**Kick-off: driverless tool carrier for vineyards**

Wine growers can't find drivers for mowing, spraying and soil work between narrow rows. We will build a driverless diesel-electric tool carrier on four wheels that takes their mounted implements. Plan for 20 machines a year.

**Size.** Driving straight, at most 1,450 mm wide, 1,550 high and 3,600 long, hitch included. At most 2,300 kg without fuel and oil. 200 mm of ground clearance. It must turn inside a 6 m circle and keep all wheels on the ground with one front wheel 100 mm higher than the other.

**Work**
- Carry an 800 kg implement whose centre lies 610 mm behind the lower hitch points.
- On the level with that load, keep a fifth of the empty mass on the steered axle.
- Climb and park on 35% slopes. Reach 8 km/h.
- Rear hitch to ISO 730 category 2, with 550 mm of lift at the hitch points.
- Power take-off to ISO 500, 1 3/8 inch with six splines: 530 N m at 540 rpm.
- On-board electrical supply of 25 kW at 96 V, for the machine itself.
- Four hours between fills at half engine load.

**Surroundings.** Dust, rain, dry grass, 40 °C. People may walk into the row. Personnel protection must reach PL d, and from 2 km/h the machine must stand before anything hard touches a person ahead.

**Money.** Works cost below 90,000 euros, with no more than 10,000 euros of tooling for the whole machine.

**Making.** We are a farm machinery firm with machining, plate and sheet work, welding and painting in house. Forges, foundries, extruders, plastics moulders, gear cutters, hardeners and tube benders are within a day's drive, and so are the usual dealers in hydraulics, drives and electronics.

# The design

**1. What the slope and the load ask**

My working mass is 1,950 kg without fuel and oil. The pieces with ballast may add up to 2,100 kg, so I size with that, and 2,950 kg with the implement, fuel and oil.
- Climbing 35%: 2,950 × 9.81 × 0.33 = 9.6 kN, plus about 2.7 kN of rolling drag on soft soil, makes 12.3 kN.
- Hitch: 800 × 9.81 = 7.85 kN.
- Front wheels, empty: with the centre of mass an estimated 930 mm ahead of the rear axle, 2,100 × 930 / 1,715 / 2 × 9.81 = 5.6 kN each. The 200 kg that the brief leaves would make it 6.8 kN if they all hung on the nose, so I use 7 kN.

**2. A narrow bay with the engine lengthwise**

Two upright 10 mm S355 plates leave a bay 560 mm wide. Engine, generator and clutch are about 910 mm long in line, so a transverse engine loses. Power electronics, controls and tanks go into boxes outside the plates, within the width of the rear tyres. A tube frame would need a bracket for every unit; the plates get most of their holes in the cutting program.

**3. Two driven wheels, with the last reduction in the hub**

On the loaded climb nearly all the weight is on the rear axle, so driven front wheels would add cost and little pull. Each rear wheel has a bought 60 N m motor with an 18:1 reducer, then an 18/22/62-tooth planetary stage: 60 × 18 × 62/18 × 0.92 = 3,420 N m. The climb needs 12.3 kN × 0.495 m / 2 = 3,040 N m, which is all that a 16:1 reducer would give. At 3,000 rpm the speed is 9 km/h.

With the whole reduction inboard, a 30 mm shaft would carry 3,420 N m at 645 MPa. With the last stage outboard it carries about 990 N m at 187 MPa. The 42CrMo4 spindle takes the wheel load where its 80 mm seat begins: 14 kN × 152 mm / 47,100 mm³ = 45 MPa standing; side forces, shocks and the shoulder's notch have to be worked out.

**4. Kingpins above the tyres**

With a bumper as wide as the machine, the tight turn asks for about 67° at the inner wheel; I allow 70°. I put each kingpin over the middle of its tyre, with one arm passing over the tyre and down its outer side. Turning a standing wheel then takes about 0.8 × 7,000 N × 0.23 m / √8 = 455 N m; the servo gives 2.4 × 256 × 0.9 = 553 N m, where a 200:1 reducer would stop at 432 N m. A kingpin 150 mm inboard would need about 955 N m with the wheel braked.

The arm is 20 mm S355 plate with a doubler. It is weakest above the stub axle, where both together are 30 mm thick: 7,000 × 185 / (186 × 30² / 6) = 46 MPa at rest; cornering, kerbs and weld fatigue still need a sum.

The axle beam swings 8° each way on a 40 mm pin in bronze bushes: 860 × sin 8° = 120 mm between the wheels. The pin's bosses float in oversize holes and are welded on a mandrel, so the big frame never goes on a boring mill.

**5. A mechanical power take-off**

530 N m at 540 rpm is 30 kW, more than the generator gives, so an electric take-off loses. A clutch and a drive shaft lead to a drop box with 18 and 72 teeth, which also lowers the line from 630 to 495 mm. At its 28 mm relief the stub carries 123 MPa in torsion.

The diesel gives 37 kW, so full take-off power leaves at most 7 kW for driving, fans and oil pump. On soft level soil 8 km/h takes 2.7 × 2.22 = 6 kW at the wheels and the radiator fan 0.9 kW, before losses, so it must go slower there and crawl uphill.

**6. Cylinders that pull the links directly**

One central cylinder would stand in the cardan shaft's way. Two 50/30 cylinders at 180 bar pull 22.6 kN each, without lift arms or rods. Their lever is 144 mm with the links level and 124 mm at the bottom, where the hooks still lift 10.3 kN, the lift frame's own weight included. Travel at the hooks is 647 mm.

The links run straight between the rear tyres, with the hooks 500 mm apart. That keeps the links short and plain, but it is narrower than category 2 and can't stay.

**7. Weight and foam at the nose**

Eight plate weights, each 45 mm thick, hang ahead of the front axle. A foam bumper as wide as the machine reaches 180 mm ahead of them. Its bar is 20 mm plate, so that a push at one end doesn't bend it. It clears the front tyres by little more than 20 mm; whether clay or stones jam there is to be tested. From 2 km/h I expect 0.15 s of delay and 3 m/s² of braking: about 135 mm on the level.

**8. Heat, cables and hoses**

- The radiator is sealed into a bulkhead. Batteries and air cleaner stand ahead of it in fresh air. A second coolant circuit serves the rectifier, inverters, traction motors and generator.
- The 96 V cores pass the frame through grommets. The steering cables leave near the axle's pivot, where they move least.
- Oil hoses to couplers and cylinders start at one valve block in the rear of the bay. Fuel is in the left box, oil in the right.
- The tail pipe blows up and to the left, away from the grass.

**9. Making 20 a year**

The tooling limit rules out dies.
- Frame, boxes, hood and tanks: laser- or plasma-cut plate, folded and welded.
- Spindles and both kinds of hub: sand-cast, as their wide flanges would waste bar. These are the only three patterns.
- Drop box: milled from 6061 aluminium, which saves two patterns.
- Gears: cut, then hardened. The ring gear is reamed together with its hub.
- Bought: diesel, generator, motors, reducers, brakes, bearings, cylinders, hooks, wheels, sensors and the safety controller.

**Assembly**
1. Weld and paint the frame, boxes, axle beam, hitch plate and lift frame.
2. Push each spindle with its gearmotor through the side plate; build the hub on it.
3. Build the front axle aside, lift it in and pin it.
4. Fit valve block, resistor and batteries, then lower in the engine set and radiator.
5. Bolt on the hitch plate and drop box, then pin on the cylinders and lift frame.
6. Add cooler and couplers, boxes, tanks, cables and hoses, then hood, wheels and ballast.

**Service**
- With a small cap off the rear hub, the sun shaft pulls out and that wheel runs free. For towing, the front brakes must be released too, by two screws each.
- The hood is screwed on and lifts off.
- Parts reamed together stay a marked set.

**Check against the brief**

The model still lacks the lift frame asked for below and the further nose weights that go with it. Both hold up its release.
- Width: met, about 1,300 mm. At full lock the front tyres reach about 1,550, so sharp turns belong on the headland.
- Height: met, 1,368 mm. Length: met, about 3,240 with the links level.
- Mass: not shown, as the estimate, 1,950 to 2,100 kg, ends within a tenth of the limit; to be weighed. Further nose weights and longer links must share the 200 kg that are left.
- Ground clearance: met with the links up, 233 mm under the front brakes.
- Turning circle: about 5.9 m over the bumper, without tyre slip; to be driven on soil. Uneven ground: met, 120 mm.
- 800 kg: the hooks lift at least 10.3 kN over the whole travel, against 7.85 kN. What the top link adds with the centre 610 mm behind them must be calculated for both of its holes, then tested.
- A fifth on the front axle: to be weighed. (2,100 × 930 − 800 × 1,400) / 1,715 = 486 kg, or 23%; at 1,950 kg it is 404 kg, or 21%. With weights of 40 mm and a light, narrow bumper the nose would be 50 kg lighter, and 18% a miss. Links 100 mm longer take off 800 × 100 / 1,715 = 47 kg, which makes it 18% and a miss again. So more weights must hang on the nose, sized with the new lift frame and the weighed centre of mass.
- 35% slope: the rated drive torque is 3,420 against 3,040 N m; the climb on soft soil is to be tested. The rear brakes hold 20 kN. Full load facing up full slope is missed: I estimate under 150 kg on the front wheels and almost nothing on soft ground, where the drag takes another 2,700 × 495 / 1,715 / 9.81 = 79 kg off them. Steering there has no reserve, so the load must be cut until the nose is heavy enough; how heavy has to be worked out. All 200 kg that the brief leaves would ask about 3,250 N m of each rear wheel, 5% under what the drives give; as the drag is a guess, it has to be measured first. Parking relies on all four braked wheels and a grip of 0.35; wet grass is to be tested, and a limit for wet slopes asked of the buyer.
- 8 km/h: met, 9 km/h.
- ISO 730: ball and top pin sizes met; span and raised height, about 780 mm, missed, and the rigid lift frame has no levelling. Implements need a narrow headstock and a short cardan shaft, and the take-off cuts out above 25° of link angle. The lift frame must be redrawn to category 2's span and raised height, with levelling. Longer links cost lifting force and front axle load, so cylinders and ballast have to be sized with it.
- Lift: met, 647 mm.
- Power take-off: speed and spline met; whether the diesel gives 530 / 4 = 133 N m plus losses at 2,160 rpm must be read from its torque curve. 25 kW at 96 V: met by the generator's rating. The 37 kW diesel can't give both in full at once.
- Four hours: about 30 litres at 5.5 l/h gives 5 hours; to be tested.
- PL d: bumper, radars and safety controller are rated for it; the whole chain is to be validated. The bumper covers both wheel tracks; radars alone guard what the turned front tyres sweep beside it. Nothing looks backward, so reversing needs a person on a hold-to-run switch.
- Nothing hard touches at 2 km/h: over the middle 380 mm there are 180 mm of foam ahead of the weights, and beside them the foam has 200 mm of travel, against 135 mm of stopping; to be tested. Down 35% at a grip of 0.35 the brakes only balance gravity, so the target is missed there; speed and slope on such ground must be settled with the buyer. Ends only 90 mm deep would miss the target, so the foam keeps its full 300 mm depth across the machine's 1,300 mm. At full lock the front tyres reach about 125 mm past it on each side. There the bumper misses the target, and the radars must stop the machine first.
- Dust, rain and 40 °C: to be tested. Dry grass: filter and turbocharger have insulating jackets; their heat and the tail pipe's are to be measured under chaff.
- Cost: not costed, nor is the tooling; both need prices before release. Cut plate, three patterns and bought drives serve them.

design.py (build123d, millimetres) builds the pieces and their assembly, and ends with product, the parts list, where each made piece names the folder of its shop programs. Its other words: bodies: what moves as one, the first standing still; joins: how the copies of a body hold; joints: a tree, each at 0 in the pose drawn; stops: copies that meet at the end of a range; loops: pins that close a linkage; couples: gears, screws, belts and cables; rolls: how it runs on the floor; cables: drawn only; order: each copy with the way it comes from, and how far; show: about six seconds of the product at work; along: threaded on before the wire is fixed; carries: the load of its use; yearly: how many are made in a year; spec: the ratings, loads, sizes and flows of such a product; drives: what moves each axis; tools: tool points with their payload; tolerances: datums, sizes and fits that matter, by piece. Part 1 of 6:

FILE: design.py
"""Rover: a driverless diesel-electric tool carrier for vineyards.

x points forward, y to the left, z up; the origin lies on the ground under the rear axle.
"""
import math

from build123d import *


# ---------------------------------------------------------------- main sizes
RIGHT, LEFT = -1, 1
AXLE_Z = 495  # radius of the rear tyres
REAR_Y = 490  # half the rear track
WHEELBASE = 1715
FRONT_Z = 345  # radius of the front tyres
KINGPIN_Y = 430  # half the front track
SWING_Z, SWING = 910, 8  # pivot of the front axle and its angle each way
STEER = 70  # steering angle each way
FRAME_Y, FRAME_T = 290, 10  # outer face and thickness of the side plates
BAY_Y = FRAME_Y - FRAME_T
REAR_X, NOSE_X = -150, 2025  # ends of the frame
BELLY_Z, CHIN_Z = 300, 817  # its underside between the axles, and over the front wheels
DECK_Z, FENDER_Z = 1050, 1102  # top of the side boxes, front and rear
FENDER_X, DECK_X = 440, 820  # the ramp between the two
HOOD_Z = 1232
CRANK_Z = 630
SLOPE_FOOT = (-130, 980)
SLOPE = Plane((SLOPE_FOOT[0], 0, SLOPE_FOOT[1]), (1, 0, 1), (-1, 0, 1))  # the rear face: x runs up it, z stands on it

PITCH = {4: 0.7, 5: 0.8, 6: 1, 8: 1.25, 10: 1.5, 12: 1.75, 16: 2, 20: 2.5}
TAP_DRILL = {4: 3.3, 5: 4.2, 6: 5, 8: 6.8, 10: 8.5, 12: 10.2, 16: 14, 20: 17.5}
CLEAR = {4: 4.5, 5: 5.5, 6: 6.6, 8: 9, 10: 11, 12: 13.5, 16: 17.5, 20: 22}
CLINCH = {4: (5.4, 7.9, 2), 6: (8.7, 11, 4)}  # self-clinching nuts: hole, body and its height
NUT_HOLE = CLINCH[6][0]
TIGHT_SHAFT, TIGHT_BORE = 0.015, -0.025  # bearing seats k6 and N7
SLIDING_SHAFT, TIGHT_IN_ALUMINIUM = -0.02, -0.08  # g6, where a nut clamps the cones; a seat that still grips at 100 C
UP = (Align.CENTER, Align.CENTER, Align.MIN)
DOWN = (Align.CENTER, Align.CENTER, Align.MAX)


# ---------------------------------------------------------------- sketches
def outline(points):
    """The face inside points (u, v) or (u, v, corner radius)."""
    spots = [Vector(*p[:2]) for p in points]
    corners = []
    for k, point in enumerate(points):
        here = spots[k]
        back, on = (spots[k - 1] - here).normalized(), (spots[(k + 1) % len(spots)] - here).normalized()
        if len(point) > 2 and point[2]:
            half = math.radians(back.get_angle(on)) / 2
            leg, rise = point[2] / math.tan(half), point[2] / math.sin(half) - point[2]
            corners.append([here + back * leg, here + (back + on).normalized() * rise, here + on * leg])
        else:
            corners.append([here])
    edges = []
    for corner, following in zip(corners, corners[1:] + corners[:1]):
        if len(corner) == 3:
            edges.append(Edge.make_three_point_arc(*corner))
        if (following[0] - corner[-1]).length > 1e-5:
            edges.append(Edge.make_line(corner[-1], following[0]))
    face = Face(Wire(edges))
    return face if face.normal_at().Z > 0 else -face


def rectangle(u0, v0, u1, v1, radius=0):
    return outline([(u0, v0, radius), (u1, v0, radius), (u1, v1, radius), (u0, v1, radius)])


def folded(points, thickness, radius):
    """Section of a bent sheet: one face runs through the points, the metal lies to their left, radius is the inner one."""
    spots = [Vector(*p) for p in points]
    ways = [(b - a).normalized() for a, b in zip(spots, spots[1:])]
    near, far = [], []
    for k, here in enumerate(spots):
        before, after = ways[max(k - 1, 0)], ways[min(k, len(ways) - 1)]
        middle = (before + after).normalized()
        other = here + Vector(-middle.Y, middle.X) * (thickness / middle.dot(after))
        turn = before.cross(after).Z
        near.append((here.X, here.Y, turn and radius + thickness * (turn > 0)))
        far.append((other.X, other.Y, turn and radius + thickness * (turn < 0)))
    return outline(near + far[::-1])


def broken(section):
    """A turned section, (diameter, z) or (diameter, z, chamfer), as points (radius, z) with the chamfers cut."""
    spots, points = [Vector(p[0] / 2, p[1]) for p in section], []
    for k, corner in enumerate(section):
        ends = (spots[k - 1], spots[(k + 1) % len(spots)])
        cut = [spots[k] + (end - spots[k]).normalized() * corner[2] for end in ends] if len(corner) > 2 else [spots[k]]
        points += [(p.X, p.Y) for p in cut]
    return points


def turned(section):
    return Plane.XZ * outline(broken(section))


def polar(radius, angle):
    return radius * math.cos(math.radians(angle)), radius * math.sin(math.radians(angle))


def hull(a, radius_a, b, radius_b):
    """The face round two circles."""
    a, b = Vector(a), Vector(b)
    along, spread = math.degrees(math.atan2((b - a).Y, (b - a).X)), math.degrees(math.acos((radius_a - radius_b) / (b - a).length))
    near, far = [a + polar(radius_a, along + t) for t in (spread, 180, -spread)], [b + polar(radius_b, along + t) for t in (-spread, 0, spread)]
    return Face(Wire([Edge.make_three_point_arc(*near), Edge.make_line(near[2], far[0]), Edge.make_three_point_arc(*far), Edge.make_line(far[2], near[0])]))


def bolt_circle(diameter, count, start=0):
    return [polar(diameter / 2, start + 360 * k / count) for k in range(count)]


def pattern(us, vs):
    return [(u, v) for u in us for v in vs]


def both(v):
    return -v, v


def teeth(module, count, backlash, addendum=1, dedendum=1.25):
    """Involute teeth of 20 degrees, one of them on +x."""
    pitch = module * count / 2
    base, tip, root = pitch * math.cos(math.radians(20)), pitch + addendum * module, pitch - dedendum * module

    def involute(r):
        angle = math.acos(base / max(r, base))
        return math.degrees(math.tan(angle) - angle)

    def half(r):
        return 90 / count - math.degrees(backlash / 2 / pitch) + involute(pitch) - involute(r)

    start, edges = max(base, root), []
    flank = (start, (3 * start + 2 * tip) / 5, tip)
    for k in range(count):
        middle, step = 360 * k / count, 360 / count
        for way in (-1, 1):
            edges.append(Edge.make_three_point_arc(*[polar(r, middle + way * half(r)) for r in flank]))
            if start > root:
                edges.append(Edge.make_line(polar(root, middle + way * half(start)), polar(start, middle + way * half(start))))
        edges.append(Edge.make_three_point_arc(*[polar(tip, middle + way * half(tip)) for way in (-1, 0, 1)]))
        edges.append(Edge.make_three_point_arc(*[polar(root, middle + a) for a in (half(start), step / 2, step - half(start))]))
    face = Face(Wire.combine(edges)[0])
    return face if face.normal_at().Z > 0 else -face


def blind(d, depth, tapped=True):
    """A blind hole from z = 0 downward. A tapped one is drilled three pitches deeper."""
    core, end = (TAP_DRILL[d], depth + 3 * PITCH[d]) if tapped else (d, depth)
    steps = [(d, -depth), (core, -depth)] if tapped else []
    return Solid.revolve(turned([(0, 0), (d, 0), *steps, (core, -end), (0, -end - 0.3 * core)]), 360, Axis.Z)


def block(x0, x1, y0, y1, z0, z1):
    return Solid.make_box(x1 - x0, y1 - y0, z1 - z0, Plane((x0, y0, z0)))


def rod(d, start, end):
    way = Vector(end) - Vector(start)
    return Solid.make_cylinder(d / 2, way.length, Plane(start, z_dir=way))


# ---------------------------------------------------------------- frame: welded from laser-cut plate
WALL_T = 12  # cross walls and lugs
ARCH = [(1225, 333), (1247, 603), (1456, CHIN_Z)]  # over the front wheel
ARCH_WALL = [(1222, 590), (1449, CHIN_Z)]  # the slanted wall behind that edge
EAR_X, EAR_Z = 184, 1165  # the ear that takes the hood's rear screws
BEAM_HALF, BEAM_BOTTOM, BEAM_TOP = 95, 795, 873
BUSH_FLANGE = 5
BEAM_ROOM = BEAM_HALF + BUSH_FLANGE + 0.5  # from the kingpin line to each cross wall
STOP_Z = SWING_Z - (SWING_Z - BEAM_TOP) / math.cos(math.radians(SWING)) + FRAME_Y * math.tan(math.radians(SWING))
DRIVE_BORE, DRIVE_BOLTS, AXLE_RING_T = 206, bolt_circle(240, 8, 22.5), 20
BOX_BOLTS = [(690, 400), (1150, 400), (690, 590), (1040, 590), (440, 990), (1162, 950)]
RAIL_SCREWS = [(260, 1060), (700, 1028), (1130, 1028), (1450, 1028)]
HOOD_SIDE_SCREWS = [(93, 1148), (170, 1148)]
STRINGER_BOLTS = (25, 125, 225)  # up the slope
CABLE_HOLES, CABLE_HOLE = [(590, 930), *pattern((590, 855, 1145), (600,)), *pattern((1375,), (850, 965))], 70  # the low row keeps the runs under the turbocharger
PIVOT_D, PIVOT_BORE = 40, 40.2  # shafts of the front axle and of the lift frame
BOSS_HOLE, BOSS_L = 52, WALL_T + 8  # a shaft's two bosses float in their holes and are welded on one mandrel
PIVOT_BOSS = [(PIVOT_BORE, 0, 1), (BOSS_HOLE - 2, 0, 0.5), (BOSS_HOLE - 2, WALL_T), (64, WALL_T), (64, BOSS_L, 0.5), (PIVOT_BORE, BOSS_L, 1.5)]
WALL_HOLES, WALL_HOLE = pattern(both(60), (995,)), 50  # for cables
EARTH_AT = {LEFT: (1200, 850), RIGHT: (1475, 900)}  # of the engine and of the starter battery
HITCH_BOLTS = pattern(both(265), (345, 420, 530, 640, 700)) + pattern(both(62) + both(125) + both(225), (862,)) + pattern(both(90), (800,))
HITCH_DOWELS, DOWEL_D = pattern(both(265), (475,)), 10
SADDLE_Z, SHELF_Z, MOUNT_Z, TRAY_T = DECK_Z - FRAME_T, 720, 440, 20
REAR_RIB_Z, REAR_RIB_W = 876, 120
ENGINE_FEET_X, ENGINE_FEET_Y, BRACKET_T = (330, 980), 220, 8  # under the generator and the engine, about equally loaded
EXHAUST_AT, EXHAUST_GAP = (250, 112), 90  # where the tail pipe turns up and to the left, and the width of its way out
SHIELD_SCREWS = pattern((720, 1000), (650, 996))  # of the heat shield
BATTERY_X, BATTERY_SCREWS = 1920, pattern(both(45), both(233))
TRAY_DRAINS, DRAIN_HOLE = pattern((1845, 2003), both(262)), 14
BALLAST_BOLTS = pattern((1865, 1935, 2000), both(55))
STARTER_X, STARTER_SCREWS = 1512, pattern(both(36), both(190))
BULKHEAD_X, BULKHEAD_T, INTAKE_AT, INTAKE_HOLE = 1300, 3, (234, 1118), 56  # ahead of it all air is fresh
RADIATOR_AT, RADIATOR_SCREWS, CORE = (-37, 938), pattern(both(224), both(100)), 424
GRILLE_SLOT, GRILLE_PITCH, GRILLE_COUNT = 11, 16, 33  # too narrow for a finger
CLEANER_AT, CLEANER_SCREWS = (-10, 160), pattern(both(50), both(72))
VALVE_AT, VALVE_SCREWS = (140, -175), pattern((-86, 118), both(76))
RESISTOR_AT, RESISTOR_SCREWS = (10, 105), pattern(both(95), both(148))
LIDAR_Z, LIDAR_SCREWS = 880, pattern(both(58), both(35))
HORN_AT, NOSE_LEADS_AT, BUTTON_HOLE, LEAD_HOLE = (-250, 890), (110, 870), 22.3, 22
RADAR_AT, RADAR_SCREWS, PLUG_HOLE = (200, 885), pattern(both(58), both(30)), 24
BRAKE_HOSES_AT = 60  # up the slanted wall
COOLER_AT, COOLER_SCREWS = (158, 122), pattern(both(110), both(134))
SLOPE_DEPTH, SLOPE_T = 75, 6  # of the plate under the cooler
RIB_Y = -65
BRIDGE_Y = 256


def grille(plane, rows, length):
    """Rows of air slots across the frame; x of the plane runs along the slots."""
    with BuildSketch(plane) as slots, Locations(*pattern(rows, (0,))), GridLocations(0, GRILLE_PITCH, 1, GRILLE_COUNT):
        SlotOverall(length, GRILLE_SLOT)
    return slots.sketch


def make_side_plate():
    notch = [(WHEELBASE - BEAM_ROOM, CHIN_Z), (WHEELBASE - BEAM_ROOM, STOP_Z), (WHEELBASE - 52, STOP_Z), (WHEELBASE - 52, 1015, 15)]  # its shoulders stop the axle
    ear = [(EAR_X, FENDER_Z), (EAR_X, EAR_Z), (SLOPE_FOOT[0] + EAR_Z - SLOPE_FOOT[1], EAR_Z), SLOPE_FOOT, (SLOPE_FOOT[0], 890), (REAR_X, 890)]
    with BuildPart() as plate:
        extrude(outline([(REAR_X, BELLY_Z), (ARCH[0][0], BELLY_Z), *ARCH[1:], *notch, *[(2 * WHEELBASE - p[0], *p[1:]) for p in notch[::-1]],
                         (NOSE_X, CHIN_Z), (NOSE_X, DECK_Z), (DECK_X, DECK_Z), (FENDER_X, FENDER_Z), *ear]), FRAME_T)
        extrude(rectangle(540, 660, 1140, 985, 30), FRAME_T, mode=Mode.SUBTRACT)  # window behind the electrics
        with Locations((0, AXLE_Z)):
            Hole(DRIVE_BORE / 2 + 0.2)
            with Locations(*DRIVE_BOLTS):
                Hole(CLEAR[16] / 2)
        with Locations(*CABLE_HOLES[1:]):
            Hole(CABLE_HOLE / 2 + 10)
        with Locations(*BOX_BOLTS):
            Hole(10 / 2)
        with Locations(*RAIL_SCREWS, *EARTH_AT.values()):
            Hole(8 / 2)
        with Locations(*HOOD_SIDE_SCREWS, *SHIELD_SCREWS):
            Hole(6 / 2)
        with Locations(Plane((*SLOPE_FOOT, FRAME_T / 2), (1, 1, 0), (-1, 1, 0))), Locations(*[(u, 0) for u in STRINGER_BOLTS]):
            add(blind(5, 10), mode=Mode.SUBTRACT)
    return plate.part


def make_axle_ring():
    with BuildPart() as ring:
        Cylinder(135, AXLE_RING_T, align=UP)
        Hole(DRIVE_BORE / 2 + 0.2)
        with Locations(*DRIVE_BOLTS):
            Hole(16 / 2)
    return ring.part


def make_rear_wall():
    with BuildPart() as wall:
        extrude(rectangle(-BAY_Y, BELLY_Z, BAY_Y, 890), WALL_T)
        extrude(rectangle(-150, 350, 150, 735, 30), WALL_T, mode=Mode.SUBTRACT)
        with Locations(*HITCH_BOLTS):
            Hole(12 / 2)
        with Locations(*HITCH_DOWELS):
            Hole(DOWEL_D / 2)
    return wall.part


def make_rear_rib():  # with the wall's top edge it makes a beam, which takes the pull of cylinders and top link to the side plates
    with BuildPart() as rib:
        extrude(rectangle(0, -BAY_Y, REAR_RIB_W, BAY_Y), WALL_T)
    return rib.part


def make_belly_plate():
    with BuildPart() as belly:
        extrude(rectangle(REAR_X + WALL_T, -BAY_Y, ARCH_WALL[0][0], BAY_Y), 5)
        with Locations((770, 0)):
            Hole(70)  # under the sump's drain plug
        with BuildSketch(), Locations(*pattern((300, 560, 1080), (0,))), GridLocations(0, 32, 1, 16):
            SlotOverall(150, 20)  # the radiator's air leaves here
        extrude(amount=5, mode=Mode.SUBTRACT)
    return belly.part


def make_apron():
    with BuildPart() as apron:
        extrude(folded([(ARCH_WALL[0][0], BELLY_Z + 5), *ARCH_WALL, (WHEELBASE - BEAM_ROOM - WALL_T, CHIN_Z)], 5, 6), BAY_Y, both=True)
        with Locations(Plane.XZ.offset(-CHIN_Z)), Locations((STARTER_X, 0)), Locations(*STARTER_SCREWS):
            Hole(NUT_HOLE / 2, 6)
        slanted = Plane((*ARCH_WALL[0], 0), (1, 1, 0), (-1, 1, 0))
        extrude(grille(slanted, (165, 253), 80), 5, mode=Mode.SUBTRACT)
        with Locations(slanted), Locations((BRAKE_HOSES_AT, 0)):
            Hole(LEAD_HOLE / 2, 6)
    return apron.part


def make_bulkhead():  # it seals round the radiator; a foam strip on its top meets the hood
    foot = ARCH_WALL[0][1] + BULKHEAD_X + BULKHEAD_T - ARCH_WALL[0][0] + 5 * math.sqrt(2)
    edge = [(BAY_Y, foot), (BAY_Y, 1005), (BAY_Y - 4, 1005), (BAY_Y - 4, HOOD_Z - 10, 4)]
    with BuildPart() as bulkhead:
        extrude(outline([*edge, *[(-p[0], *p[1:]) for p in edge[::-1]]]), BULKHEAD_T)
        with BuildSketch():
            with Locations(RADIATOR_AT):
                RectangleRounded(CORE, CORE, 15)
                with Locations(*RADIATOR_SCREWS):
                    Circle(CLEAR[8] / 2)
            with Locations(INTAKE_AT):
                Circle(INTAKE_HOLE / 2)
        extrude(amount=BULKHEAD_T, mode=Mode.SUBTRACT)
    return bulkhead.part


def make_heat_shield():  # it closes the left window, between the turbocharger and the power units
    with BuildPart() as shield:
        extrude(rectangle(530, 641, 1145, 1005, 10), 2)
        with Locations(*SHIELD_SCREWS):
            Hole(CLEAR[6] / 2)
    return shield.part


def make_cross_wall():
    with BuildPart() as wall:
        extrude(rectangle(-BAY_Y, CHIN_Z, BAY_Y, SADDLE_Z), WALL_T)
        with Locations((0, SWING_Z)):
            Hole(BOSS_HOLE / 2)
        with Locations(*WALL_HOLES):
            Hole(WALL_HOLE / 2)
        with BuildSketch(), Locations(*pattern(both(180), (930,))):
            RectangleRounded(140, 150, 30)  # fresh air passes here
        extrude(amount=WALL_T, mode=Mode.SUBTRACT)
    return wall.part


def make_pivot_boss():
    with BuildPart() as boss:
        revolve(turned(PIVOT_BOSS), Axis.Z)
    return boss.part


def make_saddle():
    with BuildPart() as saddle:
        Box(2 * (BEAM_ROOM + WALL_T), 2 * BAY_Y, FRAME_T, align=UP)
        Hole(20)  # over the pivot's grease nipple
        with Locations(CLEANER_AT), Locations(*CLEANER_SCREWS):
            Hole(8 / 2)
    return saddle.part


def make_bridge_rib():  # it carries the front cross wall when the wheels strike a kerb
    rear, front = WHEELBASE - BEAM_ROOM - WALL_T, WHEELBASE + BEAM_ROOM + WALL_T
    top, foot = DECK_Z + 105, CHIN_Z + 5
    with BuildPart() as rib:
        extrude(outline([(rear, foot), (rear, DECK_Z), (front, DECK_Z), (front, DECK_Z + 30, 15), (WHEELBASE - 30, top, 60), (rear - 105, top, 80), (rear - 105, DECK_Z - 40, 60), (rear - 40, foot)]), FRAME_T)
    return rib.part


def make_nose_plate():
    with BuildPart() as nose:
        extrude(rectangle(-BAY_Y, CHIN_Z + TRAY_T, BAY_Y, DECK_Z), -4)
        extrude(grille(Plane((0, 0, 0), (0, 1, 0), (0, 0, -1)), (988,), 96), 4, mode=Mode.SUBTRACT)
        with Locations(HORN_AT):
            Hole(BUTTON_HOLE / 2)
        with Locations(NOSE_LEADS_AT):
            Hole(LEAD_HOLE / 2)
        for spot, screws in (((0, LIDAR_Z), LIDAR_SCREWS), (RADAR_AT, RADAR_SCREWS)):
            with Locations(spot):
                Hole(PLUG_HOLE / 2)
                with Locations(*screws):
                    Hole(NUT_HOLE / 2)
    return nose.part


def make_battery_tray():  # the floor of the nose; the ballast hangs under it
    with BuildPart() as tray:
        extrude(rectangle(WHEELBASE + BEAM_ROOM + WALL_T, -BAY_Y, NOSE_X, BAY_Y), TRAY_T)
        with Locations((BATTERY_X, 0)), Locations(*BATTERY_SCREWS):
            Hole(6 / 2)
        with Locations(*BALLAST_BOLTS):
            Hole(16 / 2)
        with Locations(*TRAY_DRAINS):
            Hole(DRAIN_HOLE / 2)
    return tray.part


def make_rear_shelf():  # for the valve block and the brake resistor
    rear, front, wing = REAR_X + WALL_T, 145, (272, -88)
    with BuildPart() as shelf:
        extrude(outline([(rear, -BAY_Y), (wing[0], -BAY_Y), (*wing, 8), (front, wing[1], 10), (front, BAY_Y), (rear, BAY_Y)]), -5)
        for middle, screws in ((VALVE_AT, VALVE_SCREWS), (RESISTOR_AT, RESISTOR_SCREWS)):
            with Locations(middle), Locations(*screws):
                Hole(NUT_HOLE / 2)
    return shelf.part


def make_engine_bracket():
    with BuildPart() as bracket:
        extrude(folded([(0, -90), (0, 0), (-100, 0)], BRACKET_T, 15), 50, both=True)
        with Locations(Plane.XZ), Locations((ENGINE_FEET_Y - BAY_Y, 0)):
            Hole(CLEAR[12] / 2, BRACKET_T + 1)
    return bracket.part


def make_slope_plate():  # it ends short enough to let valve block and resistor out upward
    with BuildPart() as plate:
        extrude(rectangle(-40, -BAY_Y, 305, BAY_Y), SLOPE_T)
        with Locations(COOLER_AT):
            add(Solid.extrude(rectangle(-125, -110, 125, 110, 20), (0, 0, SLOPE_T)), mode=Mode.SUBTRACT)
            with Locations(*COOLER_SCREWS):
                Hole(6 / 2)
        for low, high in ((-70, 150), (190, 340)):
            extrude(rectangle(low, -245, high, -105, 20), SLOPE_T, mode=Mode.SUBTRACT)  # for the couplers' hoses
        extrude(rectangle(-70, 50, 14, 190, 20), SLOPE_T, mode=Mode.SUBTRACT)  # for the left cylinder's hoses
    return plate.part


def make_slope_rib():
    with BuildPart() as rib:
        extrude(rectangle(0, -SLOPE_DEPTH, 250, 0), FRAME_T)
        with Locations(Plane((0, 0, FRAME_T / 2), (1, 0, 0), (0, 1, 0))), Locations(*[(u, 0) for u in STRINGER_BOLTS]):
            add(blind(5, 10), mode=Mode.SUBTRACT)
    return rib.part


# ---------------------------------------------------------------- ballast, tow eye and bumper, between and ahead of the front wheels
SPINE_T, WEIGHT_T, WEIGHTS = 20, 45, 4  # weights on each side
WEIGHT_RODS, ROD_L = [(1990, 630), (2150, 520)], 440
BALLAST_X, BALLAST_Z, TOW_EYE = 2225, 430, (2178, 748)  # front and foot of the weights
BAR_X, BAR_T, BAR_Z, BAR_H, BAR_HALF = 2105, 20, 305, 120, 650  # BAR_X: its front face; as wide as the machine
FOAM = 300  # its depth, the same over the whole width
BUMPER_SCREWS = pattern(both(70) + both(210) + both(350) + both(490) + both(620), (BAR_Z + BAR_H / 2,))


def make_ballast_flange():
    with BuildPart() as flange:
        extrude(rectangle(1840, -85, NOSE_X, 85, 15), -SPINE_T)
        with Locations(*BALLAST_BOLTS):
            Hole(CLEAR[16] / 2)
    return flange.part


def make_ballast_spine():
    top, bar = CHIN_Z - SPINE_T, BAR_X - BAR_T
    with BuildPart() as spine:
        extrude(outline([(1850, top), (1850, 720, 40), (2030, BAR_Z, 30), (bar, BAR_Z), (bar, BALLAST_Z, 5), (BALLAST_X, BALLAST_Z, 20), (BALLAST_X, top, 45)]), SPINE_T)
        with Locations(TOW_EYE):
            Hole(20)  # for a shackle, to tow and to lash
        with Locations(*WEIGHT_RODS):
            Hole(CLEAR[20] / 2)
    return spine.part


def make_front_weight():
    top, (eye_x, eye_z) = CHIN_Z - 37, TOW_EYE
    notch = [(BALLAST_X, eye_z - 50, 15), (eye_x - 50, eye_z - 50, 40), (eye_x - 50, top, 15)]  # room for the shackle
    with BuildPart() as weight:
        extrude(outline([(1920, top, 20), (1920, 580, 40), (2010, BALLAST_Z, 30), (BALLAST_X, BALLAST_Z, 20), *notch]), WEIGHT_T)
        extrude(rectangle(1990, top - 82, 2090, top - 30, 20), WEIGHT_T, mode=Mode.SUBTRACT)  # for a hand
        with Locations(*WEIGHT_RODS):
            Hole(CLEAR[20] / 2)
    return weight.part


def make_weight_rod():
    with BuildPart() as stud:
        revolve(turned([(0, -ROD_L), (20, -ROD_L, 0.6), (20, 0), (0, 0)]), Axis.Z)
    return stud.part


def make_bumper_bar():
    with BuildPart() as bar:
        extrude(rectangle(-BAR_HALF, BAR_Z, BAR_HALF, BAR_Z + BAR_H, 8), -BAR_T)
        with Locations(*BUMPER_SCREWS):
            Hole(CLEAR[6] / 2)
    return bar.part


def make_bumper():
    with BuildPart() as bumper:
        extrude(Plane.XY.offset(BAR_Z) * rectangle(0, -BAR_HALF, FOAM, BAR_HALF), BAR_H)
        with Locations(Plane.YZ), Locations(*BUMPER_SCREWS):
            Cylinder(6 / 2, 12, align=UP, mode=Mode.SUBTRACT)
    return bumper.part


def make_safety_radar():
    with BuildPart() as radar:
        extrude(rectangle(-68, -40, 68, 40, 6), 4)
        extrude(rectangle(-48, -40, 48, 40, 8), 45)
        with Locations(*RADAR_SCREWS):
            Hole(CLEAR[6] / 2)
    return radar.part


# ---------------------------------------------------------------- side boxes
BOX_Y, PANEL_T, SHEET = 620, 4, 3  # outer face of the panel
BOX_FLOOR, BOX_REAR, BOX_FRONT = ARCH[0][1], 174, 1795
BOX_WIDTH = BOX_Y - PANEL_T - FRAME_Y - SHEET
WEDGE_X = 40  # where the deck runs out on the side plate
REAR_WALL = [(267, FENDER_Z - SHEET), (267, 954), (520, 713), (520, BOX_FLOOR)]
UPPER_COVER = [(188, 1043, 24), (556, 1047, 40), (870, 1002, 40), (1210, 1002, 15), (1210, 645, 15), (518, 645, 15), (518, 700, 20)]
UPPER_SCREWS = [(222, 1026), (388, 1032), (652, 1020), (866, 989), (1080, 989), (1196, 898), (1196, 754), (1080, 658), (866, 658), (652, 658), (532, 686), (378, 862)]
LOWER_COVER = (520, 336, 1216, 638)
LOWER_SCREWS = pattern((652, 866, 1080), (346, 627)) + pattern((532, 1204), (487,))
WINDOW = [(272, 977, 14), (1184, 977, 8), (1184, 836, 8), (412, 836, 8)]
WINDOW_SCREWS = [(472, 966), (736, 966), (1000, 966), (1173, 906), (476, 847), (345, 922)]
HATCH = (548, 668, 1184, 833)
HATCH_SCREWS = pattern((738, 1002), (678, 823)) + pattern((558, 1174), (750,))
BUTTONS_AT, BUTTON_COLOURS = [(595 + 52 * k, 906) for k in range(3)], ("Yellow", "Blue", "Black")
REAR_LID = (282, 350, 428, 570)
REAR_LID_SCREWS = pattern((296, 414), (364, 460, 556))
FRONT_LID = [(850, 315, 10), (1975, 315, 10), (1783, 604, 10), (850, 604, 10)]
FRONT_LID_SCREWS = pattern((866, 1090, 1315, 1540, 1765), (328, 591)) + [(866, 460), (1862, 460), (1938, 328)]
TANK_AT, TANK_STUDS = (868, 455), pattern(both(284), both(100))
SEPARATOR_Z, SEPARATOR_STUDS = 570, pattern(both(30), (0,))  # on the left front wall
PANEL_CHIN = CHIN_Z + 13  # lower edge over the steering arm, with room for the weldments' error at full swing
RAMP = Plane((FENDER_X, 0, FENDER_Z), (DECK_X - FENDER_X, 0, DECK_Z - FENDER_Z), (FENDER_Z - DECK_Z, 0, DECK_X - FENDER_X))
RAMP_STOP_AT, FILLER_AT, FILLER_D = (110, 520), (322, 530), 48  # on the left deck
FILTER_AT, FILTER_HOLE, FILTER_SCREWS = (ARCH_WALL[1][0], 935), 125, pattern(both(72), both(72))  # fan in the front wall
STOP_LEAD_Z, STOP_LEAD_HOLE = 1031, 16  # over that fan
SLANT = Vector(NOSE_X - 2 - BOX_FRONT, FRAME_Y + 3 - BOX_Y)  # the front corner of a box, in plan
CORNER_STOP_AT, CORNER_RADAR_AT, ISOLATOR_AT = (160, 960), (285, 960), (1300, 920)  # along that corner, and on the left panel
COOLANT_PUMP_AT, COOLANT_PUMP_STUDS = (1230, 780), pattern(both(36), both(26))  # on the left inner wall
# Places of the electric units on the inner wall: middle, size over the flanges, screw
BAY_A, BAY_B, BAY_C, BAY_D = ((680, 770), (230, 170), 6), ((1015, 770), (230, 170), 6), ((760, 925), (230, 104), 6), ((1050, 920), (160, 100), 4)


def unit_screws(bay):
    (length, width), edge = bay[1], bay[2] + 2
    return pattern(both(length / 2 - edge), both(width / 2 - edge))


BOARD_SCREWS = unit_screws(BAY_D) + pattern((0,), both(28))
WALL_NUTS = {6: [(bay[0][0] + u, bay[0][1] + v) for bay in (BAY_A, BAY_B, BAY_C) for u, v in unit_screws(bay)], 4: [(BAY_D[0][0] + u, BAY_D[0][1] + v) for u, v in BOARD_SCREWS]}


def make_box_panel_right():
    rear = [(BOX_REAR, FENDER_Z - SHEET), (BOX_REAR, 1000), (189, 996), (476, 722), (505, BOX_FLOOR)]
    joint = BOX_FRONT - 50
    with BuildPart() as panel:
        extrude(outline([*rear, *ARCH[:2], (ARCH[2][0] + PANEL_CHIN - CHIN_Z, PANEL_CHIN), (joint, PANEL_CHIN), (joint, DECK_Z - SHEET), (DECK_X, DECK_Z - SHEET), (FENDER_X, FENDER_Z - SHEET)]), -PANEL_T)
        nose = folded([(joint, 0), (BOX_FRONT, 0), (NOSE_X - 2, BOX_Y - FRAME_Y - 3)], PANEL_T, 5)
        extrude(Plane.XZ.offset(-PANEL_CHIN) * nose.mirror(Plane.XZ), DECK_Z - SHEET - PANEL_CHIN, dir=(0, 1, 0))
        corner = Plane((BOX_FRONT, PANEL_CHIN, 0), (SLANT.X, 0, SLANT.Y), (-SLANT.Y, 0, SLANT.X))
        relief = outline([(20, -1), (40, 14, 20), (230, 14, 20), (250, -1)])  # for the arm at full lock and swing
        extrude(corner * relief, 2 * PANEL_T, both=True, mode=Mode.SUBTRACT)
        with Locations(corner), Locations((0, -PANEL_CHIN)):
            with Locations(CORNER_STOP_AT):
                Hole(BUTTON_HOLE / 2, PANEL_T + 1)
            with Locations(CORNER_RADAR_AT):
                Hole(PLUG_HOLE / 2, PANEL_T + 1)
                with Locations(*RADAR_SCREWS):
                    Hole(NUT_HOLE / 2, PANEL_T + 1)
        extrude(outline([(325, 1008, 12), (560, 1008, 30), (860, 976, 30), (1184, 976, 12), (1184, 670, 12), (546, 670, 12), (546, 760, 20), (325, 925, 12)]), -PANEL_T, mode=Mode.SUBTRACT)
        extrude(rectangle(548, 360, 1188, 612, 12), -PANEL_T, mode=Mode.SUBTRACT)
        with Locations(*UPPER_SCREWS, *LOWER_SCREWS):
            Hole(NUT_HOLE / 2, PANEL_T + 1)
    return panel.part


def make_box_panel_left():
    with BuildPart() as panel:
        add(make_box_panel_right().mirror(Plane.XY))
        with Locations(ISOLATOR_AT):
            Hole(BUTTON_HOLE / 2, PANEL_T + 1)
    return panel.part


def make_box_inner_wall():
    top = FENDER_Z - SHEET
    with BuildPart() as wall:
        extrude(outline([(WEDGE_X + 6, top), (-115, 922, 20), (-115, 780, 20), (380, 780, 60), (REAR_WALL[-1][0] - 10, 640, 60), (REAR_WALL[-1][0] - 10, BOX_FLOOR), *ARCH,
                         (ARCH[-1][0], DECK_Z - SHEET), (DECK_X, DECK_Z - SHEET), (FENDER_X, top)]), SHEET)
        with Locations(*BOX_BOLTS):
            Hole(CLEAR[10] / 2)
        with Locations(*CABLE_HOLES):
            Hole(CABLE_HOLE / 2)
        for d, spots in WALL_NUTS.items():
            with Locations(*spots):
                Hole(CLINCH[d][0] / 2)
        with Locations(COOLANT_PUMP_AT), Locations(*COOLANT_PUMP_STUDS):
            Hole(6 / 2)
    return wall.part


def make_box_rear_wall():
    with BuildPart() as wall:
        extrude(folded(REAR_WALL, SHEET, 4), BOX_WIDTH)
    return wall.part


def make_box_front_wall():
    with BuildPart() as wall:
        extrude(folded([(ARCH_WALL[0][0], BOX_FLOOR), *ARCH_WALL, (ARCH_WALL[1][0], DECK_Z - SHEET)], SHEET, 4), BOX_WIDTH)
        with BuildSketch(Plane((*FILTER_AT, BOX_WIDTH / 2), (0, 1, 0), (1, 0, 0))):
            RectangleRounded(FILTER_HOLE, FILTER_HOLE, 4)
            with Locations(*FILTER_SCREWS):
                Circle(CLINCH[4][0] / 2)
            with Locations((STOP_LEAD_Z - FILTER_AT[1], 0)):
                Circle(STOP_LEAD_HOLE / 2)
        extrude(amount=-SHEET, mode=Mode.SUBTRACT)
        with Locations(Plane((ARCH_WALL[0][0], SEPARATOR_Z, BOX_WIDTH / 2), (0, 0, 1), (1, 0, 0))), Locations(*SEPARATOR_STUDS):
            Hole(6 / 2, SHEET + 1)
    return wall.part


def make_box_floor():
    with BuildPart() as floor:
        extrude(rectangle(REAR_WALL[-1][0] + SHEET, FRAME_Y + SHEET, ARCH_WALL[0][0] - SHEET, BOX_Y - PANEL_T), SHEET)
        with Locations(TANK_AT):
            Hole(20)  # round the tank's drain
            with Locations(*TANK_STUDS):
                Hole(6 / 2)
        with BuildSketch(), Locations(TANK_AT), GridLocations(642, GRILLE_PITCH, 2, 18):
            SlotOverall(34, GRILLE_SLOT)  # the box's air leaves here, and so does water
        extrude(amount=SHEET, mode=Mode.SUBTRACT)
    return floor.part


def plain_deck():
    with BuildPart() as deck:
        extrude(Plane.XZ * folded([(NOSE_X, DECK_Z), (DECK_X, DECK_Z), (FENDER_X, FENDER_Z), (WEDGE_X, FENDER_Z)], SHEET, 4), BOX_Y, dir=(0, 1, 0))
        extrude(outline([(WEDGE_X, FRAME_Y), (NOSE_X, FRAME_Y), (BOX_FRONT, BOX_Y), (BOX_REAR, BOX_Y)]), HOOD_Z, mode=Mode.INTERSECT)
        for opening in (rectangle(310, 378, 400, 542, 12), rectangle(882, 345, 1420, 575, 20), outline([(1480, 345, 20), (1895, 345, 12), (1745, 575, 20), (1480, 575, 20)])):
            extrude(opening, HOOD_Z, mode=Mode.SUBTRACT)
        with Locations(*REAR_LID_SCREWS, *FRONT_LID_SCREWS):
            Cylinder(NUT_HOLE / 2, HOOD_Z, align=UP, mode=Mode.SUBTRACT)
    return deck.part


def make_deck_left():
    with BuildPart() as deck:
        add(plain_deck())
        for spot, d in ((RAMP_STOP_AT, BUTTON_HOLE), (FILLER_AT, FILLER_D + 0.5)):
            with Locations(RAMP), Locations(spot):
                Hole(d / 2, SHEET + 1)
    return deck.part


def make_deck_right():
    return mirror(plain_deck(), Plane.XZ)


def make_upper_cover():
    with BuildPart() as cover:
        extrude(outline(UPPER_COVER), SHEET)
        extrude(rectangle(745, 862, 1155, 950, 12), SHEET, mode=Mode.SUBTRACT)  # behind the window
        extrude(rectangle(575, 692, 1157, 809, 12), SHEET, mode=Mode.SUBTRACT)  # behind the hatch
        with Locations(*UPPER_SCREWS):
            Hole(CLEAR[6] / 2)
        with Locations(*WINDOW_SCREWS, *HATCH_SCREWS):
            Hole(NUT_HOLE / 2)
        with Locations(*BUTTONS_AT):
            Hole(BUTTON_HOLE / 2)
    return cover.part


def make_lower_cover():
    with BuildPart() as cover:
        extrude(rectangle(*LOWER_COVER, 12), SHEET)
        with Locations(*LOWER_SCREWS):
            Hole(CLEAR[6] / 2)
    return cover.part


def make_window():
    with BuildPart() as window:
        extrude(outline(WINDOW), SHEET)
        with Locations(*WINDOW_SCREWS):
            Hole(9.5 / 2)  # round the sleeves, with room for the acrylic to grow
        with Locations(*BUTTONS_AT):
            Hole(31 / 2)  # the buttons sit in the steel behind
    return window.part


SLEEVE_FLANGE = 1


def make_window_sleeve():  # the screw clamps this and not the acrylic
    with BuildPart() as sleeve:
        revolve(turned([(6.4, -SHEET), (8, -SHEET), (8, 0), (12, 0), (12, SLEEVE_FLANGE), (6.4, SLEEVE_FLANGE)]), Axis.Z)
    return sleeve.part


def make_hatch():
    with BuildPart() as hatch:
        extrude(rectangle(*HATCH, 10), SHEET)
        with Locations(*HATCH_SCREWS):
            Hole(CLEAR[6] / 2)
    return hatch.part


def make_rear_lid():
    with BuildPart() as lid:
        extrude(rectangle(*REAR_LID, 12), 2)
        with Locations(*REAR_LID_SCREWS):
            Hole(CLEAR[6] / 2)
    return lid.part


def make_front_lid():
    with BuildPart() as lid:
        extrude(outline(FRONT_LID), 2)
        with Locations(*FRONT_LID_SCREWS):
            Hole(CLEAR[6] / 2)
    return lid.part


# ---------------------------------------------------------------- hood and aerials
HOOD_T, HOOD_REAR, HOOD_SEAM, HOOD_EDGE = 2, 127, 1810, 1064
HOOD_NOSE = [(NOSE_X, DECK_Z + 3), (NOSE_X, 1107), (2004, 1142), (1835, HOOD_Z)]
HOOD_SCREWS = pattern((220, 450, 920, 1410, 1790), both(256))
GNSS_X, RADIO_X = (458, 1773), 888
AERIALS = [Pos(x, 0, HOOD_Z) * Rot(0, 0, turn) for x, turn in zip(GNSS_X, (-135, 0))]  # the lead of each lies toward its y
LEAD_Y, PAD_T = 26, 4  # from a post to the grommet of its lead, which passes a TNC plug, and the pad under it
POST_H, POST_RELIEF, POST_TOP, POST_SCREW = 84, 4, 100, (8, 18)
SURVEY_THREAD = (15.875, 2.309)  # 5/8-11
POST = [(0, 0), (18, 0, 0.5), (18, POST_H, 0.5), (13, POST_H), (13, POST_H + POST_RELIEF), (SURVEY_THREAD[0], POST_H + POST_RELIEF, 1), (SURVEY_THREAD[0], POST_TOP, 1.5), (0, POST_TOP)]


def exhaust_way():
    """Cut from the left side: the tail pipe blows out here, and the bay's air round it cools the gas."""
    return Plane.XZ.offset(5 - BAY_Y) * rectangle(EXHAUST_AT[0] - EXHAUST_GAP / 2, FENDER_Z + 2, EXHAUST_AT[0] + EXHAUST_GAP / 2, HOOD_Z - 17, 5)


def make_hood():
    half, fold = FRAME_Y + HOOD_T, HOOD_Z - 2 * HOOD_T
    side = [(HOOD_REAR, HOOD_Z), (HOOD_REAR, fold - 1), (HOOD_REAR - 10, fold - 1), (25, 1135), (480, 1135), (900, HOOD_EDGE), *HOOD_NOSE[:3], (1842, fold - 1), (HOOD_SEAM, fold - 1), (HOOD_SEAM, HOOD_Z)]
    with BuildPart() as hood:
        extrude(Plane.YZ * folded([(half, DECK_Z), (half, HOOD_Z), (-half, HOOD_Z), (-half, DECK_Z)], HOOD_T, 2), NOSE_X)
        extrude(Plane.XZ * outline(side), half, both=True, mode=Mode.INTERSECT)
        extrude(Plane.XZ * folded([(HOOD_REAR, HOOD_Z), (HOOD_REAR - 5, HOOD_Z), (HOOD_REAR - 28, HOOD_Z - 23)], HOOD_T, 2), FRAME_Y - 2, both=True)  # rear lip
        with Locations((0, 0, HOOD_Z)):
            with Locations(*HOOD_SCREWS):
                Hole(CLEAR[6] / 2, 3)
            with Locations((RADIO_X, 0)):
                Hole(BUTTON_HOLE / 2, 3)
        with Locations(*AERIALS):
            Hole(CLEAR[8] / 2, 3)
            with Locations((0, LEAD_Y)):
                Hole(LEAD_HOLE / 2, 3)
        with Locations(Plane.XZ), Locations(*HOOD_SIDE_SCREWS):
            Hole(CLEAR[6] / 2, half + 1)
        extrude(exhaust_way(), 20, dir=(0, 1, 0), mode=Mode.SUBTRACT)
    return hood.part


def make_hood_nose():
    with BuildPart() as nose:
        extrude(Plane.XZ * folded([*HOOD_NOSE, (HOOD_SEAM, HOOD_Z)], HOOD_T, 2), FRAME_Y, both=True)
        (x0, z0), (x1, z1) = HOOD_NOSE[2:]
        extrude(grille(Plane((x0, 0, z0), (x1 - x0, 0, z1 - z0), (z0 - z1, 0, x1 - x0)), (53, 139), 80), HOOD_T, mode=Mode.SUBTRACT)
    return nose.part


def make_rain_baffle():  # what comes in at the nose's slots runs off ahead of the battery, and the air passes behind
    with BuildPart() as baffle:
        extrude(Plane.XZ * folded([(1830, 1165), (1830, 1140), (2008, 1100)], HOOD_T, 2), FRAME_Y, both=True)
    return baffle.part


def make_vent_rail_right():
    """Black strip in the gap under the hood: it lets the bay's air out and carries the hood."""
    top = HOOD_Z - HOOD_T
    with BuildPart() as rail:
        extrude(Plane.YZ * folded([(-240, top), (-BAY_Y, top), (-BAY_Y, 1000)], SHEET, 3), HOOD_SEAM)
        extrude(Plane.XZ * outline([(190, top), (190, 1010), (1590, 1010), (1590, DECK_Z), (HOOD_SEAM, DECK_Z), (HOOD_SEAM, top)]), FRAME_Y, mode=Mode.INTERSECT)
        with BuildSketch(Plane.XZ):
            with Locations((500, 1130)), GridLocations(30, 0, 20, 1):
                SlotOverall(48, 10, rotation=90)
            with Locations(*RAIL_SCREWS):
                Circle(CLEAR[8] / 2)
        extrude(amount=FRAME_Y, mode=Mode.SUBTRACT)
        with Locations(*[(x, y, top) for x, y in HOOD_SCREWS if y < 0]):
            Hole(NUT_HOLE / 2, 4)
    return rail.part


def make_vent_rail_left():
    with BuildPart() as rail:
        add(make_vent_rail_right().mirror(Plane.XZ))
        extrude(exhaust_way(), 20, dir=(0, 1, 0), mode=Mode.SUBTRACT)
    return rail.part


def make_exhaust_baffle():  # between the tail pipe and the oil cooler's hoses
    with BuildPart() as baffle:
        extrude(outline([(BAY_Y - SHEET, FENDER_Z - 40), (BAY_Y - SHEET, HOOD_Z - 10), (140, HOOD_Z - 10, 10), (140, FENDER_Z - 40, 10)]), SHEET)
    return baffle.part


def make_post_pad():
    with BuildPart() as pad:
        extrude(rectangle(-30, -75, 30, 12, 6), -PAD_T)
        Hole(CLEAR[8] / 2)
    return pad.part


def make_antenna_post():
    with BuildPart() as post:
        revolve(turned(POST), Axis.Z)
        with Locations(Rot(180, 0, 0)):
            add(blind(*POST_SCREW), mode=Mode.SUBTRACT)
    return post.part


def make_satellite_antenna():
    with BuildPart() as antenna:
        with BuildSketch(Plane.XZ):
            with BuildLine():
                Polyline((0, 52), (0, 18), (SURVEY_THREAD[0] / 2, 18), (SURVEY_THREAD[0] / 2, 0), (20, 0), (44, 22), (62, 28), (63, 34))
                Spline((63, 34), (45, 45), (0, 52), tangents=((-0.4, 1), (-1, 0)))
            make_face()
        revolve(axis=Axis.Z)
        add(rod(10, (0, LEAD_Y, -6), (0, LEAD_Y, 12)))  # TNC socket
    return antenna.part


def make_radio_antenna():
    with BuildPart() as dome:
        revolve(Plane.XZ * outline([(0, -16), (11, -16), (11, 0), (86, 0), (86, 14, 6), (70, 32, 30), (61, 70, 14), (0, 74)]), Axis.Z)
    return dome.part


# ---------------------------------------------------------------- rear slope: couplers and oil cooler
COUPLER_Y, STEP_HALF, STEP, COUPLER_GAP = -175, 80, 62, 80
TOP_STEP = (50, 1138)  # riser and couplers' height
SPACER_H = 10
CAP_COLOURS = ("Black", "Blue", "Yellow", "Red")


def make_coupler_step():
    with BuildPart() as step:
        extrude(Plane.XZ * folded([(STEP + SHEET, STEP / 2), (0, STEP / 2), (0, -STEP / 2)], SHEET, 3), STEP_HALF, both=True)
        with Locations(Plane.YZ), GridLocations(COUPLER_GAP, 0, 2, 1):
            Hole(BUTTON_HOLE / 2, 4)
    return step.part


def make_coupler_stringer():
    bolts_y = FRAME_Y - FRAME_T / 2 + COUPLER_Y
    with BuildPart() as stringer:
        extrude(Plane.YZ * folded([(bolts_y + 11, SHEET), (STEP_HALF, SHEET), (STEP_HALF, -70)], SHEET, 3), 155, both=True)
        with Locations(*[(u - STRINGER_BOLTS[1], bolts_y) for u in STRINGER_BOLTS]):
            Hole(CLEAR[5] / 2, 4)
    return stringer.part


def make_coupler_header():
    with BuildPart() as header:
        extrude(outline([(-STEP_HALF, 0), (STEP_HALF, 0), (STEP_HALF, 35, 3), (-STEP_HALF, 35, 3)]), SHEET)
    return header.part

def make_coupler():  # ISO 7241-A, 12.5
    with BuildPart() as coupler:
        revolve(turned([(10, -28), (22, -28, 1), (22, 0), (28, 0), (28, 22), (36, 22, 2), (36, 64, 2), (20.5, 64), (20.5, 44), (10, 44)]), Axis.Z)
        extrude(Face(Wire.make_polygon(bolt_circle(34, 6))), 12)
    return coupler.part


def make_coupler_cap():
    with BuildPart() as cap:
        revolve(turned([(0, -14), (20.5, -14, 1), (20.5, 0), (36, 0, 1), (36, 12, 2), (20, 12), (20, 27, 2), (0, 27)]), Axis.Z)
        with Locations(Rot(0, 0, -35) * Rot(90, 0, 0) * Pos(29, 36)):
            Torus(32, 2)  # tether
    return cap.part


FAN_R, COOLER_H, FAN_SCREWS = 122, 63, pattern(both(95), both(95))
COOLER_PORTS, PORT_THREAD, COOLER_ELBOW_END = [(32, -140, 40), (32, 140, 69)], (20.96, 1.814), (56, 0, 42)  # G 1/2


def make_oil_cooler():
    with BuildPart() as cooler:
        Box(280, 2 * FAN_R + 2, COOLER_H, align=UP)
        fillet(cooler.edges().filter_by(Axis.Z), 6)
        Box(250, 290, 3, align=UP)
        with Locations(*COOLER_SCREWS):
            Hole(CLEAR[6] / 2, 4)
        with Locations((0, 0, 12)), GridLocations(0, 14, 1, 15):
            Box(220, 5, 2 * COOLER_H, mode=Mode.SUBTRACT)  # air ways between the oil tubes
        with Locations(*[(x, y, COOLER_H) for x, y in FAN_SCREWS]):
            Cylinder(8, COOLER_H, align=DOWN)
            Hole(6 / 2, 14)
        for x, y, z in COOLER_PORTS:
            extrude(rectangle(x - 16, y - 16, x + 16, y + 16, 12), z)
            add(block(x - 12, x + 12, *sorted((0.85 * y, y)), 0, 36))
            add(rod(PORT_THREAD[0], (x, y, z), (x, y, z - 15)), mode=Mode.SUBTRACT)
    return cooler.part


def make_cooler_elbow():
    reach, _, height = COOLER_ELBOW_END
    with BuildPart() as elbow:
        with BuildLine(Plane.XZ) as way:
            FilletPolyline((0, 0), (0, height), (reach, height), radius=20)
        with BuildSketch():
            Circle(9)
        sweep(path=way.line)
        extrude(hexagon(27), 14)
        add([rod(PORT_THREAD[0], (0, 0, 0), (0, 0, -12)), rod(25, (reach - 32, 0, height), COOLER_ELBOW_END)])  # stud and ferrule
    return elbow.part


def make_fan_shroud():
    with BuildPart() as shroud:
        revolve(turned([(2 * FAN_R - 8, 0), (2 * FAN_R, 0), (2 * FAN_R, 46, 2), (2 * FAN_R - 8, 46)]), Axis.Z)
        revolve(Plane.XZ * outline([(0, 40), (54, 40), (54, 68, 6), (0, 68)]), Axis.Z)  # motor
        with Locations(*FAN_SCREWS):
            Cylinder(14, 4, align=UP)
            Hole(CLEAR[6] / 2, 5)
        for angle in range(0, 360, 45):
            add(rod(5, (*polar(50, angle + 22.5), 57), (*polar(FAN_R - 2, angle + 22.5), 44)))
        for r in range(62, FAN_R - 6, 10):
            with Locations((0, 0, 58.5 - (r - 50) * 13 / 70)):
                Torus(r, 1.6)  # guard
    return shroud.part


def make_fan_impeller():
    with BuildPart() as impeller:
        with Locations((0, 0, 8)):
            Cylinder(46, 31.5, align=UP)
        with PolarLocations(77, 7), Locations(Location((0, 0, 23), (25, 0, 0))):
            Box(70, 56, 2.5)
    return impeller.part


# ---------------------------------------------------------------- wheels; z is outward from the middle of the tyre
REAR_STUDS, FRONT_STUDS = bolt_circle(240, 8, 89), bolt_circle(205, 6)
DISC_T, REAR_DISC_Z, FRONT_DISC_Z = 10, -65, 45  # inner face of each disc
REAR_RIM = dict(seat=256, lip=286, half=122, well=232)
FRONT_RIM = dict(seat=170, lip=189, half=96, well=152)


def tyre(radius, width, lug, count, sweep, seat, lip, half, well):
    """A tractor tyre with count pairs of curved lugs, which meet on its crown and point forward there."""
    side, crown, bead = width / 2, radius - lug, half - 10
    bulge, shoulder = (seat + crown) / 2 + 10, crown - 0.75 * lug
    with BuildPart() as rubber:
        with BuildSketch(Plane.XZ):
            for wall, mode in ((0, Mode.ADD), (14, Mode.SUBTRACT)):
                rim, flank = [(seat + 4, bead - wall), (lip - 4, bead - wall)], [(lip + 12, half + 6 - wall), (bulge, side - wall), (shoulder - wall / 2, side - 14 - wall)]
                with BuildLine():
                    for way in (1, -1):
                        Polyline(*[(r, way * z) for r, z in rim])
                        Spline(*[(r, way * z) for r, z in rim[1:] + flank])
                    ThreePointArc(flank[-1], (crown - wall, 0), (flank[-1][0], -flank[-1][1]))
                    Line(rim[0], (rim[0][0], -rim[0][1]))
                make_face(mode=mode)
            with Locations(*pattern((radius - 2.9 * lug,), both(side - 4))):
                Circle(5)  # kerb rib
        revolve(axis=Axis.Z)
        # Along a lug: share of the half width, share of the sweep, drop of its top and foot in lug heights, width of its top
        stations = [(-0.06, 0, 0.02, 1.2, 1.3), (0.2, 0.36, 0.03, 1.2, 1.05), (0.45, 0.64, 0.12, 1.4, 0.85), (0.7, 0.85, 0.32, 1.9, 0.75), (0.94, 1, 0.72, 2.6, 0.7)]
        for way in (1, -1):
            sections = []
            for across, along, top, foot, wide in stations:
                shape = [(radius - foot * lug, -wide * lug / 2 - 0.3 * lug), (radius - top * lug, -wide * lug / 2), (radius - top * lug, wide * lug / 2), (radius - foot * lug, wide * lug / 2 + 0.3 * lug)]
                sections.append(Pos(0, 0, way * across * side) * Rot(0, 0, along * sweep) * outline(shape).outer_wire())
            bar = Solid.make_loft(sections)
            add([Rot(0, 0, 84.5 + 360 * (k + (way < 0) / 2) / count) * bar for k in range(count)])
    return rubber.part


def rim(seat, lip, half, well, bore, disc_z, studs):
    line = [(lip, half + 6), (lip - 5, half - 6), (seat, half - 6), (seat - 3, half - 46), (well, half - 58)]
    with BuildPart() as steel:
        revolve(Plane.XZ * folded([*line, *[(r, -z) for r, z in line[::-1]]], 4, 4), Axis.Z)
        way = math.copysign(1, disc_z)
        middle = disc_z + DISC_T / 2
        dish = [(bore / 2, -5), (well - 8, -5, 10), (well - 8, -45, 3), (well + 2, -45), (well + 2, 5, 20), (bore / 2, 5)]  # its skirt is welded into the well
        revolve(Plane.XZ * outline([(p[0], middle + way * p[1], *p[2:]) for p in dish]), Axis.Z)
        with Locations(*studs):
            Hole(CLEAR[16] / 2)
        with Locations(Rot(0, 0, -64) * Location(Plane((well + 10, 0, half - 54), (0, 1, 0), (-12, 0, seat - 3 - well)))):
            add(Solid.revolve(turned([(0, 0), (20, 0), (20, 7, 1), (12, 7), (12, 18), (8, 18), (8, 28, 1), (0, 28)]), 360, Axis.Z))  # valve
    return steel.part


def make_rear_tyre():
    return tyre(AXLE_Z, 320, 38, 20, 17, **REAR_RIM)


def make_front_tyre():
    return tyre(FRONT_Z, 230, 26, 18, 18, **FRONT_RIM)


def make_rear_rim():
    return rim(**REAR_RIM, bore=197, disc_z=REAR_DISC_Z, studs=REAR_STUDS)


def make_front_rim():
    return rim(**FRONT_RIM, bore=161, disc_z=FRONT_DISC_Z, studs=FRONT_STUDS)


# ---------------------------------------------------------------- standard parts
SCREWS = {  # standard, and for each thread the head's width and height and the key
    "Cap screw": ("ISO4762", {4: (7, 4, 3), 6: (10, 6, 5), 8: (13, 8, 6), 10: (16, 10, 8), 12: (18, 12, 10)}),
    "Button screw": ("ISO7380", {5: (9.5, 2.75, 3), 6: (10.5, 3.3, 4)}),
    "Bolt": ("ISO4017", {5: (8, 3.5, 0), 8: (13, 5.3, 0), 12: (18, 7.5, 0), 16: (24, 10, 0), 20: (30, 12.5, 0)}),
}
# Taper roller bearings: bore, outside, width, inner and outer ring's width, roller, count, raceway and roller angle, apex, apex to roller
TAPER = {30216: (80, 140, 28.25, 26, 22, 14.1, 21, 16, 14.2, -203, 224.3), 30212: (60, 110, 23.75, 22, 19, 11.8, 19, 14.93, 13.13, -170.2, 187.2),
         30208: (40, 80, 19.75, 18, 16, 9.4, 17, 13.86, 12, -131, 144.4)}


def hexagon(flats):
    return outline(bolt_circle(flats / math.cos(math.radians(30)), 6))


def make_screw(kind, d, length):
    width, height, key = SCREWS[kind][1][d]
    with BuildPart() as screw:
        if kind == "Bolt":
            extrude(hexagon(width), height)
            revolve(turned([(0, 0), (1.2 * width, 0), (1.2 * width, 0.8 * height), (width, height), (0, height)]), Axis.Z, mode=Mode.INTERSECT)
        else:
            Cylinder(width / 2, height, align=UP)
            fillet(screw.edges().sort_by(Axis.Z)[-1], 0.1 * d if kind == "Cap screw" else 0.82 * height)
            extrude(Plane.XY.offset(height) * hexagon(key), -0.55 * height, mode=Mode.SUBTRACT)
        revolve(turned([(0, 0), (d, 0), (d, -length, 0.5), (0, -length)]), Axis.Z)
    return screw.part


def make_set_screw(d, length):
    with BuildPart() as screw:
        revolve(turned([(0, 0), (d, 0), (d, -length, 0.6), (0, -length)]), Axis.Z)
        extrude(hexagon(d / 2), -0.4 * length, mode=Mode.SUBTRACT)
    return screw.part


def make_nut(d, flats, height):
    with BuildPart() as nut:
        extrude(hexagon(flats), height)
        revolve(turned([(d, 0), (flats, 0), (1.2 * flats, 0.14 * height), (1.2 * flats, 0.86 * height), (flats, height), (d, height)]), Axis.Z, mode=Mode.INTERSECT)
    return nut.part


def make_lock_nut(d, flats, height):
    with BuildPart() as nut:
        add(make_nut(d, flats, height))
        revolve(turned([(d, height), (0.94 * flats, height), (0.8 * flats, height + 0.3 * d), (d, height + 0.3 * d)]), Axis.Z)  # nylon ring
    return nut.part


def collar(flats, outside, edge):
    return turned([(0.8 * flats, 0), (outside, 0), (outside, edge), (flats, edge + 0.22 * (outside - flats)), (0.8 * flats, edge + 0.22 * (outside - flats))])


def make_wheel_nut():
    with BuildPart() as nut:
        add(make_nut(16, 24, 16))
        revolve(collar(24, 34.5, 2.4), Axis.Z)
    return nut.part


def make_box_bolt():  # the teeth under its flange aren't drawn
    with BuildPart() as bolt:
        extrude(hexagon(15), 9.2)
        revolve(collar(15, 22.3, 1.5), Axis.Z)
        revolve(turned([(0, 0), (10, 0), (10, -16, 1), (0, -16)]), Axis.Z)
    return bolt.part


def make_clinch_nut(d):
    hole, body, height = CLINCH[d]
    with BuildPart() as nut:
        revolve(turned([(d, -0.9), (hole, -0.9), (hole, 0), (body, 0), (body, height), (d, height)]), Axis.Z)
    return nut.part


def make_clinch_stud():
    with BuildPart() as stud:
        revolve(turned([(0, 0), (6, 0), (6, 16, 0.6), (0, 16)]), Axis.Z)
    return stud.part


def make_grease_nipple():
    with BuildPart() as nipple:
        extrude(Rot(0, 0, 30) * hexagon(7), 3)
        revolve(turned([(2.5, -5.5), (6, -5.5, 0.6), (6, 3), (4.9, 4.4), (4.9, 5.8), (6.5, 6.8), (6.5, 7.9), (3.2, 10.5), (0, 10.5), (0, 3), (2.5, 3)]), Axis.Z)
        Cylinder(1.25, 3, align=UP, mode=Mode.SUBTRACT)
    return nipple.part


SEALING_RING_T = 1.5


def make_sealing_ring():
    with BuildPart() as ring:
        add(make_ring(16.2, 20, SEALING_RING_T))
        chamfer(ring.edges().filter_by(GeomType.CIRCLE), 0.1)
    return ring.part


def make_ring(bore, outside, height):
    with BuildPart() as ring:
        Cylinder(outside / 2, height, align=UP)
        Hole(bore / 2)
    return ring.part


def make_pin(d, length):
    with BuildPart() as pin:
        revolve(turned([(0, 0), (d, 0, 0.6), (d, length, 0.6), (0, length)]), Axis.Z)
    return pin.part


STUD_SEAT, HUB_FLANGE = 17, 20


def make_wheel_stud():
    """The hub's face lies at z = 0; the knurled shank is pressed in from behind."""
    with BuildPart() as stud:
        revolve(turned([(0, -HUB_FLANGE - 6), (26, -HUB_FLANGE - 6, 1.5), (26, -HUB_FLANGE), (STUD_SEAT + 0.06, -HUB_FLANGE), (STUD_SEAT + 0.06, -2, 0.5), (16, -2), (16, 30, 1), (0, 30)]), Axis.Z)
    return stud.part


# DIN 981 nuts by their thread: outside and height, and of their DIN 5406 washers the ring and the teeth
SLOTTED_NUTS, NUT_SLOT, TAB_T = {75: (98, 13, 88, 104), 55: (75, 11, 67, 81)}, 3.5, 1.5


def make_slotted_nut(d):
    outside, height = SLOTTED_NUTS[d][:2]
    with BuildPart() as nut:
        revolve(turned([(d, 0), (outside, 0, 3), (outside, height, 0.5), (d, height)]), Axis.Z)
        with PolarLocations(outside / 2, 4):
            Box(2 * NUT_SLOT, 8, height, align=UP, mode=Mode.SUBTRACT)
    return nut.part


def make_tab_washer(d):
    """Its tongue lies in the shaft's slot, and one tooth is bent into the nut's."""
    outside, height, ring, tips = SLOTTED_NUTS[d]
    bent = outside / 2 - NUT_SLOT + 0.2
    with BuildPart() as washer:
        add(make_ring(d + 0.2, ring, TAB_T))
        add([Rot(0, 0, 360 * k / 17) * block(ring / 2 - 1, tips / 2 if k else bent, -3.5, 3.5, 0, TAB_T) for k in range(17)])
        add([block(d / 2 - 3, d / 2 + 1, -4, 4, 0, TAB_T), block(bent, bent + TAB_T, -3.5, 3.5, 0, 7)])
    return washer.part
